**Kick-off: push-in terminal row for control cabinets**

Panel builders who wire machine cabinets want a row of push-in feed-through terminal blocks on a 200 mm length of top-hat rail. Each block joins four wires at one potential. Wires come level from ducts on both sides of the rail, two from each side. All work is done from the front. We plan 40,000 rows a year.

**Fit**
- Rail to IEC 60715 TH 35-7.5: 35 mm over the lips, 27 mm over the trough, 7.5 mm deep, 1 mm thick. M5 screws hold it to the cabinet plate.
- At least 25 blocks a row, with 20 mm of rail left for end plate and end clamps, which are bought separately.
- At most 80 mm across the rail, 55 mm off the plate and 500 g a row.

**Wires**
- Solid wire of 0.2 to 6 mm², or 4 mm² with a collared ferrule, stripped 10 mm and pushed in without tools. Entry gauge 3.6 x 3.1 mm.
- Release with a 3.5 mm screwdriver at no more than 50 N, the blade never touching live metal.
- A 4 mm² wire holds against 60 N, a 6 mm² wire against 80 N. The block stays on the rail under either pull.

**Electrical**
- 1000 V, 32 A in total per block, 480 A for 1 s, 8 kV impulse.
- At most 3.2 mV drop at 3.2 A and 45 K rise at 32 A.
- 8 mm clearance and 12.5 mm creepage from live metal to the rail and to the next block.
- A 2.3 mm test plug must reach each block. Plug-in bridges, to be designed later to suit, must be able to link any run of neighbours.

**Service**
- Dry cabinet, -25 to 55 °C, some vibration, no retightening. Plastics V-0.
- Blocks snap on by hand with under 50 N. Any one comes off singly with a screwdriver.

We are a moulding and strip-stamping shop. Our moulds take at most three slides, and we have no welding or soldering line.

The designer's answer:

**1. What governs the design**

Twenty-five blocks in 180 mm allow 7.2 mm each. Into that width must go a 3.6 mm wire gauge, a release and the insulation to the next block. The hard load cases are an 80 N pull on a wire, 50 N from a screwdriver, 480 A for a second, and a clamping force that lasts for years without retightening.

**2. Four wires: two steps on each side**

- Two entries side by side need 2 x 3.6 = 7.2 mm, which leaves nothing for walls. The two wires of a side must lie one above the other.
- If the clamps are stacked exactly, the upper one covers the way down to the lower one. If the lower clamp is put outside, the upper wire crosses over its release.
- So the upper clamp sits outside, 20.7 mm from the middle, and the lower one inside, at 11.4 mm. The lower wire runs beneath the upper clamp. The shelves the wires press against are 10.5 mm apart in height.

The block becomes 69.2 mm long, with its top 47.7 mm off the plate.

**3. Release by a forked button**

A blade wedged straight into the clamp would need no extra piece, but it would touch live metal. A plastic button keeps it away.

The button must push the clamp open while the wire lies in the way, so it is a fork whose legs pass on either side of the wire. This sets the pitch:
- 3.65 mm between the legs, for the 3.6 mm gauge
- two legs of 0.6 mm, making 4.85 mm
- a 5.3 mm guide
- two walls of 0.45 mm, making 6.2 mm

Twenty-eight blocks take 173.6 mm and leave 26.4 mm of rail.

The stroke is 2.75 mm. A plastic beam across the guide then meets the fork's crotch, so a heavy hand loads the beam and not the spring. With 50 N at mid-span, 50 x 5.1 / 4 = 64 N·mm on a section of about 2.85 x 3.1 mm gives 14 MPa; moist PA6 yields at about 40 MPa.

**4. A clamp whose force closes through metal**

Each clamp is a looped strip of 301 spring steel, 0.35 x 4.8 mm. Its tongue rises at 52° against the shelf. An entering wire bends it down; a wire pulled outward drags the edge tighter.

A spring propped only on the housing would lose force as the plastic creeps. Here the heel is riveted to the same copper that the wire is pressed against. Riveting also suits a shop that cannot weld.

The tongue is 3.4 mm wide and passes between the button's legs. Two ears, lanced from the strip and bent level, take the legs' push. The spring also returns the button.

**5. One copper bar**

A flat blank standing in the plane of the block would be simple, but would offer each wire only a 1.2 mm edge. A bent strip gives a proper shelf, and one piece avoids joints between levels.

- The strip is tinned ETP copper, 5.4 x 1.2 mm (6.5 mm²).
- Between a button's legs it narrows to 3.5 x 1.2 = 4.2 mm². Beside a bridge window it has 3.4 x 1.2 = 4.1 mm².
- At 480 A the narrowest place carries 118 A/mm², which heats it by about 70 K in 1 s.
- The longest path, between the two upper contacts, is about 69 mm. Taken at 4.1 mm² throughout, 0.0175 x 69 / 4.1 = 0.29 mΩ, or 0.9 mV at 3.2 A.

Two windows in the floor take bridge tongues. With one, a bridge from the left would block the next to the right. The test hole, 2.5 mm wide, leads to the bar's left end.

**6. An open housing that its neighbour closes**

A lid on each block would add a moulding to more than a million blocks a year. Instead, one face stays open and the next block's back covers it. The back wall is 0.6 mm behind the bar. There are no pegs between blocks, so one can be lifted out.

The housing is unfilled PA6 V0, because its foot must flex. The base is cored from both faces around a 0.8 mm web. This saves mass, and the ribs left standing lengthen the surface path to the rail.

**7. One rigid hook, one sprung foot**

With two sprung feet, a pull either way would work against a spring. The right hook is therefore rigid and reaches 2.5 mm under the lip over most of its width. The left foot hangs on two thin walls and catches 1.05 mm. A gusset stops it after about 1.3 mm, before the hook can leave its lip. A notch at the foot's outer end takes the screwdriver.

**8. Making**

- **Housing:** injection moulded, opening along the rail. One top slide forms the guides, bridge shafts and test hole; two end slides form the wire funnels. Most faces have 0.6° draft, and guides widen toward their slide.
- **Bar:** pierced, notched, embossed and half-sheared in strip of its own width, then bent and tinned. One thickness, 1 mm inside radii.
- **Spring:** pierced and lanced in hard strip, formed across the grain, stress relieved and left bare. Bends are at least 1.4 mm inside, four times the thickness.
- **Buttons:** injection moulded in PA6 V0, in right and left hands. A key stops a button entering the wrong guide.
- **Rail:** strip slotted, roll formed, cut off, zinc plated.
- **Bought:** strip, plastic granulate, M5 screws, printed instruction sheets, end plate and end clamps.

**9. Assembly**

1. Set four springs on the bar's studs and head the studs with a pincer from the side.
2. Press bar and springs into the housing's open face. Crush ribs steady the bar.
3. Push four buttons down until their barbs snap out. Their legs now lock the bar in.
4. Press every button once to its stop, which presets the springs. Then fit the end plate to the first block.
5. Screw the rail to the plate. Hook each block under the right lip, rock it down, and push the row together.
6. Slide the row to leave room at both ends, then fit the end clamps. Test the insulation from each block to its neighbours and to the rail.

**10. Check against the brief**

| Target | Verdict |
|---|---|
| 25 blocks, 20 mm spare | Met: 28 and 26.4 mm |
| 80 mm across, 55 mm high | Met: 69.2 and 47.7 mm |
| 500 g | Met: 28 x 12 + 70 = 406 g |
| Standard rail | Met: rail 35 x 27 x 7.5 x 1 mm with 5.3 mm slots for M5; recess 35.1 mm, 1.15 mm slot for the lip; a wedge on the sprung foot takes up the play, and the foot yields about 0.7 mm to a rail of 35.3 mm |
| Wires, gauge, 10 mm strip | Throat 3.7 x 3.3 mm, and 9.4 to 9.9 mm from the wire's stop to the funnel's shoulder, as thick wires stop at the rivet head. Wires, gauge and the 3.1 mm clamp opening at full stroke to be tested. Ferrule collars over 5 mm do not fit; the buyer must be asked which are used |
| Release under 50 N | To be tested; estimate 38 N |
| Blade off live metal | Met: it bears on the plastic head, at full stroke still 6.8 mm above the copper beneath it |
| Pull-out 60 and 80 N | To be tested. Friction alone holds about 17 N on 4 mm² by estimate; the edge must bite into the copper. If it slips, the tongue must stand steeper |
| Block stays on rail | To be tested at 80 N |
| 480 A for 1 s | Bar about 70 K warmer from cold, more from full-load heat; contacts to be tested |
| 3.2 mV | Bar 0.9 mV; contacts to be tested |
| 45 K rise, 8 kV | To be tested |
| 8 mm clearance | To the rail met: 10.6 mm below the floor of the spring pockets. To the next block, the way round the wall is to be measured |
| 12.5 mm creepage | To be measured; estimates are 17 mm to the rail and 13.5 mm to the next bar. The plastic must be of tracking group I |
| Test plug, bridges | The hole narrows from 2.5 to 2.35 mm, for the 2.3 mm plug; its touch on the bar to be tested, bridges to be tried once designed |
| -25 to 55 °C, vibration, no retightening | To be tested; clamping force to be measured after heat ageing |
| V-0 | Not shown: the grade's listing must reach down to the 0.45 mm guide walls; to be confirmed by its supplier |
| Snap-on under 50 N, single removal | To be tested, from the front and between wired neighbours |
| Three slides, no welding | Met: three for the housing, two for a button; springs are riveted |

Three compromises remain:
- The first full stroke bends the spring's loop past yield. It takes a set of about 0.3 mm at the tip, by estimate, and loses part of its preload. Softer strip would lose nearly all of it. The force left on a 0.2 mm² wire must be measured before release; if it is too low, the loop needs a larger radius.
- The first block's open face is live until its end plate is on, and lifting out a block bares the next one's. The instruction sheet packed with each row therefore calls for the plate to be on before the first block reaches the rail, and for every supply to the row to be locked off before a block is lifted out, until the gap is closed again. Nothing on the blocks themselves enforces this. The buyer has yet to say whether a sheet is enough; if not, each block needs a lid.
- Blocks hold along the rail by friction alone until the end clamps are set. The sheet must call for the clamps before wiring.

design.py (build123d, millimetres) builds the pieces and their assembly, and ends with product, the parts list, where each made piece names the folder of its shop programs. Its other words: bodies: what moves as one, the first standing still; joins: how the copies of a body hold; joints: a tree, each at 0 in the pose drawn; flexible: thin and springy; stops: copies that meet at the end of a range; springs: their two ends; order: each copy with the way it comes from, and how far; show: about six seconds of the product at work; stands: false if it is held, hung or bolted down; mounted: what a wall, door or bench holds; set: formed after fitting; yearly: how many are made in a year; spec: the ratings, loads, sizes and flows of such a product; tools: tool points with their payload.

FILE: design.py
"""A row of four-wire push-in feed-through terminal blocks, 1000 V, 32 A, 4 mm2, on a top-hat rail."""
from math import cos, radians, sin, tan

from build123d import *


# Row: x runs across the rail, y along it from the open face, z up from the rail's back.
BLOCKS, RAIL_L = 28, 200
PITCH, LENGTH, HEIGHT = 6.2, 69.2, 45.7
MID, END = PITCH / 2, LENGTH / 2

# Rail: IEC 60715 TH 35-7.5
RAIL_W, RAIL_TROUGH, RAIL_H, RAIL_T, RAIL_R = 35, 27, 7.5, 1, 0.8
SLOT_L, SLOT_W, SLOT_YS = 15, 5.3, range(25, RAIL_L, 25)  # fixing slots

# Clamps: x of the button's axis, z of the shelf's underside. Sizes at a clamp count outward and upward from there.
LOWER, UPPER = (11.4, 25.8), (20.7, 36.3)
CLAMPS = [(side, x, z) for side in (1, -1) for x, z in (LOWER, UPPER)]
RISER = -4.5  # the wire's stop
STROKE = 2.75  # opens the clamp for gauge A4 of IEC 60947-1, 3.6 x 3.1

# Current bar
BAR_T, BAR_FRONT, BAR_BACK, BAR_FLOOR, BAR_END = 1.2, 0.2, 5.6, 18.4, 25.2
BAR_R = 1
TIP_L, TIP_SLOPE = 1.8, 25  # the ends turn up to lead the wire in, and the left one meets the test plug
NECK_W, NECK_HALF = 3.5, 2.5  # 4.2 mm2 between the button's legs
RIDGE_X, RIDGE, RIDGE_H = -1.45, (1.35, 1.35), 0.15  # the contact pad, over the tongue's edge on a 4 mm2 wire
STUD_D, STUD_H, STUD_HEAD_D, STUD_HEAD_H = 1.7, 0.72, 2.4, 0.16
STUD_Z = -3.1  # clear of the bends
BRIDGE_WINDOW = (2.2, 2)  # for the forked, sprung tongue of a plug-in bridge; 4.1 mm2 stay beside it
BRIDGE_SPACING = 3.4  # clear of the bends

# Clamp spring: 11 N on 0.2 mm2, 23 N on 4 mm2
SPRING_T, SPRING_W = 0.35, 4.8
SPRING_R = 4 * SPRING_T
LOOP, LOOP_R = (4.5, -5.65), 1.5
HEEL_TOP, HEEL_HOLE_D, SUPPORT_SLOPE = -1.6, STUD_D + 0.1, 7
SUPPORT_W, SUPPORT_TAPER = 2.8, 2.5  # narrowed as its bending moment falls
LEG_L, LEG_SLOPE, EAR_L = 3.1, 24, 0.4
TONGUE_W, TONGUE_SLOPE = 3.4, 52
PRELOAD = 6  # degrees that the loop is formed more open; the works preset it with one full stroke, which leaves 3.5

# Button
BUTTON_W, BUTTON_D, BUTTON_TOP, BUTTON_TIP = 4.6, 4.85, 11.4, -1.3
RIB_H = 0.15  # a low rib passes down the guide
RIB_W, RIB_TOP, NOSE_W, NOSE_H, KEY_W = 2.8, 7.4, 0.65, 0.4, 0.5
FLUTE_L, FLUTE_W, FLUTE_SPACING, FLUTE_Z = 6.6, 0.5, 1.2, 3.2
BLADE_SLOT, BLADE_DEPTH, BLADE_TAPER, NOTCH, NOTCH_DEPTH = (3.9, 1.2), 0.6, 15, (1.3, 1), 1.2
BARB, RAMP_FOOT, LEG_T, LEAD_IN, CROTCH, SLIT_W, SLIT_TOP = 0.6, 4.5, 0.6, 0.25, 7.2, 0.8, 10
# The spring's ears leave its tongue here, and bend level under the button's legs.
TONGUE_L = ((SPRING_R + SPRING_T) * (1 - cos(radians(TONGUE_SLOPE))) - BUTTON_TIP) / sin(radians(TONGUE_SLOPE))

# Housing
DRAFT, SOLE = 0.6, 2
TOP, DECK = UPPER[1] + BUTTON_TOP, LOWER[1] + BUTTON_TOP
DEPTH, WEB = BAR_BACK, 0.8  # a closed back wall, and a web in the middle of the base
WINDOW_DEPTH, SMALL_DEPTH, DENT_DEPTH, HOLE_DEPTH = 0.7, 1.3, 0.6, 3.6
CHANNEL_X, CHANNEL_W, CHANNEL_Z = -0.7, 8, 31.4
SHAFT_W, SHAFT_D, SHAFT_Z, DIVIDER, DIVIDER_BOSS = 4, 5, 24, 0.7, 2
BRIDGE_XS = [CHANNEL_X + side * BRIDGE_SPACING / 2 for side in (-1, 1)]
# A chute leads a bridge's tongue from its shaft into the bar's window, and under the bar it spreads in a closed well
CHUTE, CHUTE_Z, WELL, WELL_Z = (3.6, 2.9), 20.3, (BRIDGE_WINDOW[0], 2.8), 14.8
TEST_X, TEST_D, TEST_L = -25.1, 2.5, 7  # for a 2.3 mm test plug
GUIDE_W, GUIDE_D, GUIDE_END, KEY_SLOT = 5.1, 5.3, -4.5, 1.2
STOP_D, STOP_TOP = 3, CROTCH - STROKE  # a beam across each guide stops the button
BAR_PLAY, CRUSH_D, CRUSH = 0.15, 0.8, 0.04  # the groove's play, and the ribs in it that grip the bar
SCALLOP, SCALLOP_L, SCALLOP_D = [(DECK, 14.4, 0.3), (TOP, 16.2, 1.6)], 5.2, GUIDE_D  # z, x, corner radius
MOUTH_X, MOUTH_ZS, MOUTH = 35, (23.4, 33), (5.3, 10.6, 1.5)  # width, height, corner radius
# x, z and size of the throat, of the stop for insulation stripped 10 mm, and of the seat for a 4 mm2 ferrule's collar (DIN 46228-4)
FUNNEL = [(1.4, -1.65, 3.7, 3.3, 0.4), (5.4, -1.2, 4.4, 4.2, 1.4), (6.7, -1.1, 5, 5.2, 2)]
SEAT, HOOK, CATCH, LIP_Z = 17.55, 16.2, 16.45, 6.35  # foot for the IEC 60715 TH 35-7.5 rail
WEDGE_W, WEDGE_H = 0.7, 0.55  # the catch presses on the lip with a wedge, also on a rail of 34.7
TOOTH, TOOTH_Y, HOOK_MOUTH = 15, 2, 0.4  # further back the hook outreaches the foot's travel; it opens to be rocked on
ON_FACE = (Align.CENTER, Align.CENTER, Align.MIN)


def mirrored(corners):
    return [(-x, *rest) for x, *rest in reversed(corners)]


def box(x0, z0, x1, z1, r=0.2):
    return [(x0, z0, r), (x1, z0, r), (x1, z1, r), (x0, z1, r)]


# Outlines are lists of corners: x, z and, if it is rounded, a radius.
CHANNEL = [(CHANNEL_W / 2, CHANNEL_Z), (CHANNEL_W / 2, DECK - 1.5, 0.5), (CHANNEL_W / 2 + 0.8, DECK, 0.5)]
TOWER = [(12.7, DECK, 3), (16.3, TOP, 0.6)]
RIGHT_LABEL = [(25.3, TOP, 0.6), (26.2, 46.7, 0.2), (25.4, 45.8, 0.2), (26.4, 45.3, 0.3), (26.4, 44.4, 0.3), (25.6, 43.6, 0.2)]
LEFT_LABEL = [(-26.7, 43, 0.2), (-27.6, 43.9, 0.3), (-27.6, 45, 0.3), (-26.9, 45.8, 0.2), (-27.6, 46.8, 0.2), (-26.7, TOP, 0.6)]
SHOULDER = [(30.3, 39, 0.2), (31.1, 39.8, 0.3), (32.1, 39.8, 0.3), (32.9, 39, 0.2), (33.8, 39.9, 0.4), (END, 39.2, 0.5)]
END_FACE = [(END, 38.4, 0.8), (32.5, 34.2, 9), (32.5, 26, 40)]
FIXED_HOOK = [(END, 10.8, 1.2), (19.6, SOLE, 2), (17.6, SOLE, 1.5), (16.5, 4.5), (TOOTH, 5.2, 0.3), (TOOTH, LIP_Z - HOOK_MOUTH, 0.2),
              (SEAT, LIP_Z), (SEAT, RAIL_H)]
HOOK_FRONT = box(TOOTH - 1, 4, HOOK, 7, 0)
LATCH = [(-16.7, RAIL_H, 0.3), (-15.9, 11.8, 0.4), (-17, 11.8, 0.6), (-SEAT, 7.7), (-SEAT, LIP_Z + WEDGE_H), (WEDGE_W - SEAT, LIP_Z),
         (-CATCH, LIP_Z, 0.15), (-CATCH, 5, 2), (-17.8, SOLE, 1.2)]
LEVER_NOTCH = [(-END, SOLE, 1), (-END, 6.1, 0.6), (-33.3, 6.1, 0.6), (-33.3, 3.8, 0.9), (-31.1, 3.8, 0.9), (-31.1, 15.1, 0.6), (-END, 15.1, 1)]
OUTLINE = [*[(CHANNEL_X + x, *rest) for x, *rest in mirrored(CHANNEL) + CHANNEL], *TOWER, *RIGHT_LABEL, *SHOULDER, *END_FACE,
           *FIXED_HOOK, *LATCH, *LEVER_NOTCH, *mirrored(SHOULDER + END_FACE), *LEFT_LABEL, *mirrored(TOWER)]
LATCH_WINDOWS = [
    [(-30.2, 3.6, 0.6), (-30.2, 15.1, 0.8), (-20.1, 15.1, 1.3), (-20.1, 11.8, 0.3), (-17.7, 11.8, 0.8), (-18.35, 6.4, 0.6),
     (-17.25, 5.1, 0.6), (-18.25, 2.8, 0.8), (-20.5, 2.8, 0.3), (-20.5, 5.8, 0.6), (-25.5, 5.8, 0.6), (-25.5, 3.6, 0.3)],
    box(-24.7, 2.9, -21.3, 5, 0.4)]
LATCH_RELIEF = box(-19, 12.7, -13, 13.5)  # a slot in the web lets the root of the foot's inner wall turn
# At the back a gusset stops the foot, against a screwdriver or a pull on the wires
FOOT_STOP, FOOT_STOP_T = [(-19.65, 6.4, 0.3), (-19.65, 14), (-21, 15.5), (-27.5, 15.5), (-21.8, 6.4, 0.5)], 2

# At each clamp
POCKET = [(RISER - 0.1, 0.1), (1.5, 0.1), (1.5, -1.3), (2.45, -2.55), (13.9, -7.65, 2), (-3.2, -7.65), (-3.2, -6.75), (RISER - 0.1, -6.75)]
POCKET_WALL_R = 2.75
POST = [(5.3, -4.2, 1), (0.8, -5.7, 0.5), (5.3, -7, 1)]
POST_HOLE, POST_HOLE_D = (4.2, -5.6), 0.8
WINDOW = box(-RIB_W / 2 - 0.1, 0.5, RIB_W / 2 + 0.1, RIB_TOP)

# Beside the bar's groove
TEST_POCKET = [(-23.9, 37), (-23.9, 41.5, 0.3), (-25.2, 41.6, 0.3), (-25.8, 42.2, 0.3), (-26.6, 42.2, 0.3), (-26.8, 38.5, 0.4), (-24.3, 36.6)]
BEND_RELIEF = [(12.5, 25.65), (16.1, 25.65, 0.3), (16.1, 28), (15.5, 28), (14.5, 26.5), (12.5, 26.5)]
TIP_RELIEF = [(22.5, 36.15), (25.5, 36.15, 0.2), (25.5, 37.3), (22.5, 37.3)]
BRIDGE_RELIEF = box(-6, 19, 4.5, 20.5)
CRUSH_AT = CRUSH_D / 2 - CRUSH
CRUSH_RIBS = [(3, BAR_FLOOR - CRUSH_AT), (LOWER[0] + RISER - BAR_T - CRUSH_AT, 23.8), (8.1, LOWER[1] + BAR_T + CRUSH_AT)]

# Cores that keep the walls thin
TOWER_CORE = [(15.7, 40.6, 0.2), (17.2, 40.6, 0.2), (17.2, 47, 0.2), (16.6, 47, 0.2)]
UPPER_CORES = [TOWER_CORE, mirrored(TOWER_CORE), box(-7.8, 28, -6, 36.4), box(4.9, 28, 7.8, 36.4), box(23.9, 44.2, 24.8, 47),
               [(24, 41.3, 0.2), (24, 43.3, 0.2), (25.4, 42.2, 0.2)]]
END_CORES = [
    [(-33.4, 17.8, 0.2), (-30.6, 18.5, 0.2), (-30.6, 16, 0.2), (-32.5, 16, 0.2), (-32.6, 16.8, 0.4), (-33.4, 17, 0.2)],
    [(23.5, 18.3, 0.2), (29.3, 17.4, 0.2), (29.3, 14.4, 1.7), (33.1, 14.4, 0.2), (33.5, 11.2, 0.4), (21.8, 4.3, 0.25), (24.3, 8.9, 1), (24.4, 12.3, 1)]]
BASE_CORE = [(-27, 16, 0.2), (-27, 18.8, 0.2), (-21, 18.9), (-17, 19.4), (17, 19.4), (22.4, 18.4, 0.2), (23.4, 12.5, 0.2), (-19.2, 12.5, 0.2), (-19.2, 16, 2)]
BASE_RIBS = [box(-18.8, 16.1, 23.2, 16.8), box(-20, 13.7, 23.7, 14.5), box(-4.3, 14, 4.4, 18), box(-10.2, 13.1, -6.2, 15.1, 0.5)]
FOOT_CORES = [
    [(-15.7, 8.5, 0.3), (-15, 11.6, 0.3), (-7.9, 11.6, 0.2), (-7.9, 8.5, 0.2)], box(-7.1, 8.5, 8.4, 11.6),
    [(9.2, 8.5, 0.2), (9.2, 11.6, 0.2), (23.4, 11.6, 0.2), (23.4, 9.1, 1), (19.7, 3, 1), (18.2, 3, 0.8), (17.3, 5.2, 0.2), (18.6, 5.6, 0.5), (18.6, 8.5, 0.7)]]
SMALL_CORES = [
    box(-9.5, 13.7, -6.9, 14.5),
    [(-24.2, 43, 0.2), (-24.2, 46.9, 0.2), (-25.8, 46.9, 0.2), (-25.3, 45.8, 0.3), (-26.3, 44.8, 0.2), (-25.3, 44.1, 0.3), (-25.3, 43, 0.2)]]
ENTRY_DENT = [(27.3, 28.6), (27.8, 29.9), (31.3, 29.3), (31.3, 28.6)]
DENTS = [ENTRY_DENT, mirrored(ENTRY_DENT), box(CHANNEL_X - 0.5, 22.5, CHANNEL_X + 0.5, 29.3), box(-0.5, 14.5, 0.6, 16.2), box(-0.4, 16.8, 0.5, 17.4),
         [(26.2, 37.3, 0.2), (26.2, 38.1, 0.2), (27.2, 38.3, 1), (28.1, 39.4, 0.2), (28.7, 38.8, 0.2), (27.4, 37.3, 0.5)]]
ENTRY_CORE, BACK_DEPTH = [(27.9, 28.7, 0.3), (27.9, 31.2, 0.3), (31.6, 29.1, 0.3)], 4.9
DECK_NOTCH, DECK_NOTCH_L = box(6.2, DECK - 0.25, 8.2, DECK + 1, 0), 1.3
EJECTOR_PADS, PAD_D = [(-3.8, 8.8), (3.5, 8.8), (12, 8.8), (-23.6, 15.9), (24.1, 11.8), (33.3, 11.6)], 1.6
PEG_HOLES = {2: [(-28.8, 17.6), (31.1, 16.2), (26.1, 40.1)], 1.4: [(-28.1, 39.9), (-16.2, 39.3), (16.2, 39.3)]}  # for an end plate
WEB_HOLE, WEB_HOLE_D = (20.2, 9.9), 2.6


def profile(corners):
    with BuildSketch() as sketch:
        with BuildLine():
            FilletPolyline([corner[:2] for corner in corners], radius=[(*corner, 0)[2] for corner in corners], close=True)
        make_face()
    return sketch.sketch


def at_clamps(corners):
    """An outline that is given at a clamp, at each of the four."""
    return [profile([(side * (x + u), z + w, *r) for u, w, *r in corners]) for side, x, z in CLAMPS]


def drafted(sketches, depth, angle=DRAFT):
    """Sketches on the open face, each drawn in toward the back."""
    solids = []
    for face in (face for sketch in sketches for face in sketch.faces()):
        with BuildPart() as prism:
            extrude(Plane.XZ * face, depth, dir=(0, 1, 0))
            draft(prism.faces().filter_by(Axis.Y, reverse=True), Plane.ZX, angle)
        solids.append(prism.part)
    return solids


def at_back(solids):
    return [solid.mirror(Plane.ZX.offset(MID)) for solid in solids]


def bent_section(half, thickness, radius):
    """A symmetric bent strip, from the corners of the right half of its middle line."""
    with BuildSketch() as section:
        with BuildLine():
            FilletPolyline(mirrored(half) + half, radius=radius + thickness / 2)
        trace(line_width=thickness)
    return section.sketch


def rail_corners():
    wall = (RAIL_TROUGH - RAIL_T) / 2
    return [(wall, RAIL_T / 2), (wall, RAIL_H - RAIL_T / 2), (RAIL_W / 2, RAIL_H - RAIL_T / 2)]


def make_rail():
    with BuildPart() as rail:
        extrude(Plane.XZ * bent_section(rail_corners(), RAIL_T, RAIL_R), RAIL_L, dir=(0, 1, 0))
        with BuildSketch():
            with Locations([(0, y) for y in SLOT_YS]):
                SlotOverall(SLOT_L, SLOT_W, rotation=90)
        extrude(amount=RAIL_T, mode=Mode.SUBTRACT)
    return rail.part


def bar_corners():
    (x0, z0), (x1, z1), h = LOWER, UPPER, BAR_T / 2
    return [(x0 + RISER - h, BAR_FLOOR + h), (x0 + RISER - h, z0 + h), (x1 + RISER - h, z0 + h), (x1 + RISER - h, z1 + h),
            (BAR_END - TIP_L, z1 + h), (BAR_END, z1 + h + TIP_L * tan(radians(TIP_SLOPE)))]


def bar_notches(x):
    """Room for the legs of the button at x, seen from above; at the upper clamp it runs out at the bar's end."""
    to = NECK_HALF if x == LOWER[0] else BAR_END - x + 1
    return [box(-NECK_HALF, -1, to, MID - NECK_W / 2), box(-NECK_HALF - KEY_W, MID + NECK_W / 2, to, PITCH + 1)]


def make_current_bar(riveted=True):
    with BuildPart() as bar:
        extrude(Plane.XZ.offset(-BAR_FRONT) * bent_section(bar_corners(), BAR_T, BAR_R), BAR_BACK - BAR_FRONT, dir=(0, 1, 0))
        for side, x, z in CLAMPS:
            with BuildSketch(Plane.XY.offset(z)):
                add([profile([(side * (x + u), *rest) for u, *rest in notch]) for notch in bar_notches(x)])
            extrude(amount=2 * BAR_T, mode=Mode.SUBTRACT)
            for height, mode in ((z, Mode.ADD), (z + BAR_T, Mode.SUBTRACT)):
                with BuildSketch(Plane((side * (x + RIDGE_X), MID, height), x_dir=(1, 0, 0), z_dir=(0, 0, -1))):
                    Rectangle(*(size + 2 * RIDGE_H for size in RIDGE))
                extrude(amount=RIDGE_H, taper=45, mode=mode)
            # A half-sheared stud is riveted over the spring's heel, so the clamp's force stays within metal.
            with Locations(Plane((side * (x + RISER), MID, z + STUD_Z), z_dir=(side, 0, 0))):
                with Locations((0, 0, -BAR_T)):
                    Cylinder(STUD_D / 2, STUD_H, align=ON_FACE, mode=Mode.SUBTRACT)
                if riveted:
                    Cylinder(HEEL_HOLE_D / 2, SPRING_T, align=ON_FACE)
                    with Locations((0, 0, SPRING_T)):
                        Cylinder(STUD_HEAD_D / 2, STUD_HEAD_H, align=ON_FACE)
                else:
                    Cylinder(STUD_D / 2, STUD_H, align=ON_FACE)
        with BuildSketch(Plane.XY.offset(BAR_FLOOR)):
            with Locations([(x, MID) for x in BRIDGE_XS]):
                RectangleRounded(*BRIDGE_WINDOW, 0.2)
        extrude(amount=BAR_T, mode=Mode.SUBTRACT)
    return bar.part


def spring_runs():
    """From the heel on the riser to the tongue's edge on the shelf: the flats, and the bends between them (angle, inside radius)."""
    h = SPRING_T / 2
    a, b, c = map(radians, (SUPPORT_SLOPE, LEG_SLOPE, TONGUE_SLOPE))
    bend_r, loop_r = SPRING_R + h, LOOP_R + h
    support = (LOOP[0] - loop_r * sin(a) - (RISER + h + bend_r * (1 - sin(a)))) / cos(a)
    heel = HEEL_TOP - (LOOP[1] - loop_r * cos(a) + support * sin(a) + bend_r * cos(a))
    knee = LOOP[1] + loop_r * cos(b) + LEG_L * sin(b) + bend_r * (cos(b) - cos(c))
    tongue = (-h * cos(c) - knee) / sin(c)
    bends = [(90 - SUPPORT_SLOPE, SPRING_R), (180 + SUPPORT_SLOPE - LEG_SLOPE, LOOP_R), (LEG_SLOPE - TONGUE_SLOPE, SPRING_R)]
    return [heel, support, LEG_L, tongue], bends


def make_clamp_spring():
    flats, bends = spring_runs()
    with BuildPart() as spring:
        with BuildSketch(Plane.XZ):
            with BuildLine():
                runs = [PolarLine((RISER + SPRING_T / 2, HEEL_TOP), flats[0], -90)]
                for flat, (angle, r) in zip(flats[1:], bends):
                    bend = JernArc(runs[-1] @ 1, runs[-1] % 1, r + SPRING_T / 2, angle)
                    runs.append(Line(bend @ 1, bend @ 1 + (bend % 1) * flat))
            trace(line_width=SPRING_T)
        extrude(amount=SPRING_W / 2, both=True)
        # The tongue passes between the button's legs. Support and heel are narrower, to share the bending.
        heel, support, _, tongue = runs
        root, reach = tongue @ 1 - (tongue % 1) * TONGUE_L, flats[0] + flats[1]
        for start, way, width, taper in ((root, tongue % 1, TONGUE_W, 0), (support @ 1, -(support % 1), SUPPORT_W, SUPPORT_TAPER),
                                         (heel @ 1, -(heel % 1), SUPPORT_W, 0)):
            with BuildSketch(Plane((start.X, 0, start.Y), x_dir=(way.X, 0, way.Y), z_dir=(-way.Y, 0, way.X))):
                add(profile([(0, SPRING_W / 2), (taper, width / 2), (reach, width / 2), (reach, SPRING_W / 2)]))
                mirror(about=Plane.XZ)
            extrude(amount=LOOP_R, both=True, mode=Mode.SUBTRACT)
        # The button's legs slide on the round backs of the ears.
        with BuildSketch(Plane.XZ.offset(TONGUE_W / 2), Plane.XZ.offset(-SPRING_W / 2)):
            with BuildLine():
                ear = JernArc(root, tongue % 1, SPRING_R + SPRING_T / 2, TONGUE_SLOPE)
                PolarLine(ear @ 1, EAR_L, 180)
            trace(line_width=SPRING_T)
        extrude(amount=(SPRING_W - TONGUE_W) / 2, dir=(0, -1, 0))
        with Locations(Plane((RISER, 0, STUD_Z), z_dir=(1, 0, 0))):
            Cylinder(HEEL_HOLE_D / 2, SPRING_T, align=ON_FACE, mode=Mode.SUBTRACT)
    return spring.part


def head_recess():
    """The button's cross slot for a 3.5 mm blade, and the notch at its back."""
    with BuildPart() as recess:
        for turn in (0, 90):
            with BuildSketch(Plane.XY.offset(BUTTON_TOP)):
                Rectangle(*BLADE_SLOT, rotation=turn)
            extrude(amount=-BLADE_DEPTH, taper=BLADE_TAPER)
        with BuildSketch(Plane.XY.offset(BUTTON_TOP)):
            with Locations((0, BUTTON_D / 2)):
                SlotOverall(*NOTCH, rotation=90)
        extrude(amount=-NOTCH_DEPTH)
    return recess.part


def rib_flutes():
    with BuildPart() as flutes:
        with BuildSketch(Plane.XZ.offset(BUTTON_D / 2)):
            with Locations((0, FLUTE_Z)):
                with GridLocations(FLUTE_SPACING, 0, 2, 1):
                    SlotOverall(FLUTE_L, FLUTE_W, rotation=90)
        extrude(amount=BARB)
    return flutes.part


def make_right_button():
    half, rib, front, back, nose = BUTTON_W / 2, RIB_W / 2, -BUTTON_D / 2, BUTTON_D / 2 - LEG_T, BUTTON_TIP - NOSE_H
    tip = [(NOSE_W - half, BUTTON_TIP), (NOSE_W - half, nose, 0.3), (-half, nose, 0.3)]
    with BuildPart() as button:
        with BuildSketch(Plane.XZ):
            add(profile([(half, BUTTON_TIP + NOSE_H), (rib, BUTTON_TIP), *tip, (-half, BUTTON_TOP), (half, BUTTON_TOP)]))
        extrude(amount=BUTTON_D / 2, both=True)
        # The rib runs in the housing's window, and its barbed top snaps out under the window's lintel.
        with BuildSketch(Plane.XZ.offset(-front)):
            add(profile([(rib, BUTTON_TIP), *tip, (-half, BAR_T), (-rib, BAR_T), (-rib, RIB_TOP, 0.2), (rib, RIB_TOP, 0.2)]))
        extrude(amount=BARB)
        # A key along the back leg tells right from left.
        with BuildSketch(Plane.XZ.offset(-back)):
            add(profile(box(-half - KEY_W, BUTTON_TIP, -half, BUTTON_TOP, 0)))
        extrude(amount=-LEG_T)
        # The fork's crotch meets the stop in the guide. A slit lets the front leg spring, and nose and barb have lead-ins
        with BuildSketch(Plane.YZ):
            leg = front + LEG_T
            add(profile([(leg - LEAD_IN, nose), (leg, BUTTON_TIP), (leg, SLIT_TOP, 0.3), (leg + SLIT_W, SLIT_TOP, 0.3), (leg + SLIT_W, CROTCH),
                         (back, CROTCH, 0.2), (back, nose)]))
            add(profile([(front - BARB, nose), (front - RIB_H, nose), (front - RIB_H, RAMP_FOOT), (front - BARB, RIB_TOP - 0.2)]))
        extrude(amount=BUTTON_W, both=True, mode=Mode.SUBTRACT)
        add([head_recess(), rib_flutes()], mode=Mode.SUBTRACT)
    return button.part


def make_left_button():
    return mirror(make_right_button(), Plane.YZ)


def base_cores():
    """Cored from both faces: the ribs between them lengthen the creepage to the rail."""
    with BuildSketch() as cores:
        add([profile(core) for core in [BASE_CORE, *FOOT_CORES]])
        add([profile(rib) for rib in BASE_RIBS], mode=Mode.SUBTRACT)
        with Locations((0, LOWER[1] + LOOP[1])):
            SlotCenterToCenter(2 * (LOWER[0] + LOOP[0]), 2 * POCKET_WALL_R, mode=Mode.SUBTRACT)
        with Locations(EJECTOR_PADS):
            Circle(PAD_D / 2, mode=Mode.SUBTRACT)
    return drafted([cores.sketch], MID - WEB / 2)


def housing_body():
    """The slice with its back cored, before the open face."""
    with BuildPart() as body:
        add(drafted([profile(OUTLINE)], PITCH))
        cores = base_cores() + drafted(map(profile, (ENTRY_CORE, mirrored(ENTRY_CORE))), BACK_DEPTH) + drafted([profile(DECK_NOTCH)], DECK_NOTCH_L)
        add(at_back(cores), mode=Mode.SUBTRACT)
    return body.part


def top_cores():
    """Button guides, forked about their stops; screwdriver scallops, bridge shafts with their wells, and test hole."""
    with BuildPart() as cores:
        for side, x, z in CLAMPS:
            with BuildSketch(Plane.XY.offset(z + BUTTON_TOP)):
                with Locations((side * x, MID)):
                    Rectangle(GUIDE_W, GUIDE_D)
                with Locations((side * (x - GUIDE_W / 2), MID + (GUIDE_D - KEY_SLOT) / 2)):
                    Rectangle(2 * KEY_W, KEY_SLOT)
            extrude(amount=GUIDE_END - BUTTON_TOP, taper=DRAFT)
            with BuildSketch(Plane.XY.offset(z + GUIDE_END)):
                with Locations((side * x, MID)):
                    Rectangle(GUIDE_W + 2 * KEY_W, STOP_D)
            extrude(amount=STOP_TOP - GUIDE_END, taper=DRAFT, mode=Mode.SUBTRACT)
        for side in (1, -1):
            for z, x, r in SCALLOP:
                with BuildSketch(Plane.XY.offset(z)):
                    with Locations((side * (x - SCALLOP_L / 2), MID)):
                        RectangleRounded(SCALLOP_L, SCALLOP_D + 2 * (z - DECK) * tan(radians(DRAFT)), r)
            loft()
        with BuildSketch(Plane.XY.offset(DECK)):
            with Locations((CHANNEL_X, MID)):
                with GridLocations(SHAFT_W + DIVIDER, 0, 2, 1):
                    Rectangle(SHAFT_W, SHAFT_D)
                with GridLocations(0, SHAFT_D, 1, 2):
                    Rectangle(DIVIDER_BOSS, DIVIDER_BOSS, rotation=45, mode=Mode.SUBTRACT)
        extrude(amount=SHAFT_Z - DECK, taper=DRAFT)
        for side, x in zip((-1, 1), BRIDGE_XS):
            with BuildSketch(Plane((CHANNEL_X + side * (SHAFT_W + DIVIDER) / 2, MID, SHAFT_Z))):
                Rectangle(*CHUTE)
            with BuildSketch(Plane((x, MID, CHUTE_Z))) as well:
                Rectangle(*WELL)
            loft()
            extrude(well.sketch, WELL_Z - CHUTE_Z, taper=DRAFT)
        with BuildSketch(Plane.XY.offset(TOP)):
            with Locations((TEST_X, MID)):
                Circle(TEST_D / 2)
        extrude(amount=-TEST_L, taper=DRAFT)
    return cores.part


def entry_cores():
    """The two wire funnels of the right end."""
    with BuildPart() as cores:
        for (x, z), mouth_z in zip((LOWER, UPPER), MOUTH_ZS):
            for at_x, at_z, *size in [*[(x + u, z + w, *size) for u, w, *size in FUNNEL], (MOUTH_X, mouth_z, *MOUTH)]:
                with BuildSketch(Plane.YZ.offset(at_x)):
                    with Locations((MID, at_z)):
                        RectangleRounded(*size)
            loft(ruled=True)
    return cores.part


def make_housing():
    with BuildPart() as housing:
        add(housing_body())
        # The sprung foot hangs on two thin walls and has no back.
        add(drafted(map(profile, [*LATCH_WINDOWS, LATCH_RELIEF]), PITCH) + drafted([profile(HOOK_FRONT)], TOOTH_Y), mode=Mode.SUBTRACT)
        add(at_back(drafted([profile(FOOT_STOP)], FOOT_STOP_T)))
        # The bar's groove with its crush ribs, and at each clamp a pocket, a post and a window
        with BuildSketch(mode=Mode.PRIVATE) as room:
            offset(bent_section(bar_corners(), BAR_T, BAR_R), BAR_PLAY)
            add([*at_clamps(POCKET), *map(profile, (TEST_POCKET, BRIDGE_RELIEF, BEND_RELIEF, mirrored(BEND_RELIEF), TIP_RELIEF, mirrored(TIP_RELIEF)))])
            with Locations(CRUSH_RIBS + mirrored(CRUSH_RIBS)):
                Circle(CRUSH_D / 2, mode=Mode.SUBTRACT)
        add(drafted([room.sketch], DEPTH), mode=Mode.SUBTRACT)
        add(drafted(at_clamps(POST), DEPTH, -DRAFT))
        add(drafted(at_clamps(WINDOW), WINDOW_DEPTH), mode=Mode.SUBTRACT)
        # Cored walls
        with BuildSketch(mode=Mode.PRIVATE) as cores:
            add([profile(core) for core in UPPER_CORES + END_CORES])
            with Locations(EJECTOR_PADS):
                Circle(PAD_D / 2, mode=Mode.SUBTRACT)
        add(drafted([cores.sketch], DEPTH) + base_cores(), mode=Mode.SUBTRACT)
        add(drafted(map(profile, SMALL_CORES), SMALL_DEPTH) + drafted(map(profile, DENTS), DENT_DEPTH), mode=Mode.SUBTRACT)
        with BuildSketch(Plane.XZ):
            for d, places in PEG_HOLES.items():
                with Locations(places):
                    Circle(d / 2)
            with Locations([(side * (x + POST_HOLE[0]), z + POST_HOLE[1]) for side, x, z in CLAMPS]):
                Circle(POST_HOLE_D / 2)
            with Locations(WEB_HOLE):
                Circle(WEB_HOLE_D / 2)
        extrude(amount=-HOLE_DEPTH, mode=Mode.SUBTRACT)
        add(top_cores(), mode=Mode.SUBTRACT)
        entries = entry_cores()
        add([entries, entries.mirror(Plane.YZ)], mode=Mode.SUBTRACT)
    return housing.part


if __name__ == "__main__":
    rail, housing, bar, spring = make_rail(), make_housing(), make_current_bar(), make_clamp_spring()
    right_button, left_button = make_right_button(), make_left_button()
    row = [n * PITCH for n in range(BLOCKS)]
    assembly = Compound(children=[
        Location() * rail,  # Rail-1
        *[Pos(0, y, 0) * housing for y in row],  # Housing
        *[Pos(0, y, 0) * bar for y in row],  # Current bar
        *[Location((side * x, y + MID, z), (0, 0, 90 - 90 * side)) * spring for y in row for side, x, z in CLAMPS],  # Clamp spring
        *[Pos(x, y + MID, z) * right_button for y in row for x, z in (LOWER, UPPER)],  # Right button
        *[Pos(-x, y + MID, z) * left_button for y in row for x, z in (LOWER, UPPER)],  # Left button
    ])

# Each clamp of the row: its name, spring, button, side and place. Each block: its housing, bar and four clamps.
clamps = [(f"{n + 1} {hand.lower()} {level}", f"Clamp spring-{4 * n + 2 * i + k + 1}", f"{hand} button-{2 * n + k + 1}",
           side, Vector(side * x, n * PITCH + MID, z))
          for n in range(BLOCKS) for i, (hand, side) in enumerate((("Right", 1), ("Left", -1)))
          for k, (level, (x, z)) in enumerate((("lower", LOWER), ("upper", UPPER)))]
blocks = [(f"Housing-{n + 1}", f"Current bar-{n + 1}", clamps[4 * n:4 * n + 4]) for n in range(BLOCKS)]


def block_steps(housing, bar, own):
    """Springs onto the bar, riveted by a pincer from the side; both into the open face, buttons from above; then the block is hooked on and rocked down."""
    return [{"group": bar, "steps": [{"put": [bar]}, *[{"put": [spring], "from": [side, 0, 0], "travel": 12} for _, spring, _, side, _ in own]]},
            {"group": housing, "steps": [{"put": [housing]}, {"put": ["@" + bar], "from": [0, -1, 0], "travel": 7},
                                         {"put": [button for _, _, button, _, _ in own], "from": [0, 0, 1], "travel": 14}]},
            {"put": ["@" + housing], "path": [[3, 0, 0], [0, 0, 10]], "turn": {"at": [RAIL_W / 2, 0, RAIL_H], "axis": [0, 1, 0], "angle": 10}}]


product = {
    "name": "Push-in feed-through terminal blocks on a rail",
    "yearly": 40000,  # rows: about a million blocks
    "pieces": {
        "Rail": {"folder": "rail", "material": "mild steel S235", "finish": "zinc steel"},
        "Housing": {"folder": "housing", "material": "PA6 V0", "finish": "#5fae68 plastic"},
        "Current bar": {"folder": "current_bar", "material": "copper ETP", "finish": "tin", "set": True},
        # EN 10151 1.4310 +C1900, yield 1700 MPa once stress relieved. It is bare
        "Clamp spring": {"folder": "clamp_spring", "material": "stainless spring steel 301", "finish": "#54463c stainless steel", "flexible": True},
        "Right button": {"folder": "right_button", "material": "PA6 V0", "finish": "#ff7c0a plastic"},
        "Left button": {"folder": "left_button", "material": "PA6 V0", "finish": "#ff7c0a plastic"},
    },
    "bodies": {"row": ["Rail-1"], **{"button " + name: [button] for name, _, button, _, _ in clamps}},
    # The crush ribs only steady the bar: the buttons' legs in its notches lock it in. Along the rail a block holds
    # by friction alone, until end clamps are set beside the row
    "joins": [join for housing, bar, own in blocks for join in
              ([housing, "Rail-1", "snap"], [bar, housing, "press"], *[[bar, spring, "stake"] for _, spring, _, _, _ in own],
               *[[button, housing, "snap"] for _, _, button, _, _ in own])],
    "joints": [{"name": "press " + name, "type": "slide", "on": "row", "moves": "button " + name, "at": at, "axis": [0, 0, -1], "range": [0, STROKE]}
               for name, _, _, _, at in clamps],
    # The heel is riveted to the bar, and the button's legs bear on the ears.
    "springs": [{"copy": spring, "from": ["row", at + (side * (RISER + SPRING_T / 2), 0, HEEL_TOP)],
                 "to": ["button " + name, at + (0, 0, BUTTON_TIP - SPRING_T / 2)]} for name, spring, _, side, at in clamps],
    "stops": [{"joint": "press " + name, "at": end, "between": [button, housing]}
              for housing, _, own in blocks for name, _, button, _, _ in own for end in (0, STROKE)],
    "order": [{"put": ["Rail-1"]}, *[step for block in blocks for step in block_steps(*block)]],
    "show": [{"move": {"press " + name: end}, "seconds": 0.75} for name, *_ in clamps[:4] for end in (STROKE, 0)],
    "stands": False,
    "mounted": ["Rail-1"],
    "spec": {"mates": [["Housing-1", "DIN foot"], ["Rail-1", "DIN rail"]], "size": [LENGTH, RAIL_L, SOLE + HEIGHT], "grams": 12 * BLOCKS + 70,
             "volts": 1000, "amps": 32, "hz": 50, "ka": 0.48, "bil_kv": 8, "watts_lost": 1 * BLOCKS,
             "ip": 20,  # once an end plate covers the first block's open face
             # The latch is the housing's sprung foot, levered 1.2 outward at its notch; it has no joint of its own
             "swap": {"pull": [0, 0, 1], "grip": "Housing-1", "release": "latch", "live": False, "tools": True},
             # The blade, and the pull-out force of a 6 mm2 wire, which the foot bears against its stop
             "loads": [{"joint": "press 1 right lower", "newtons": 50}, {"on": "Current bar-1", "newtons": 80, "way": [1, 0, 0]}]},
}
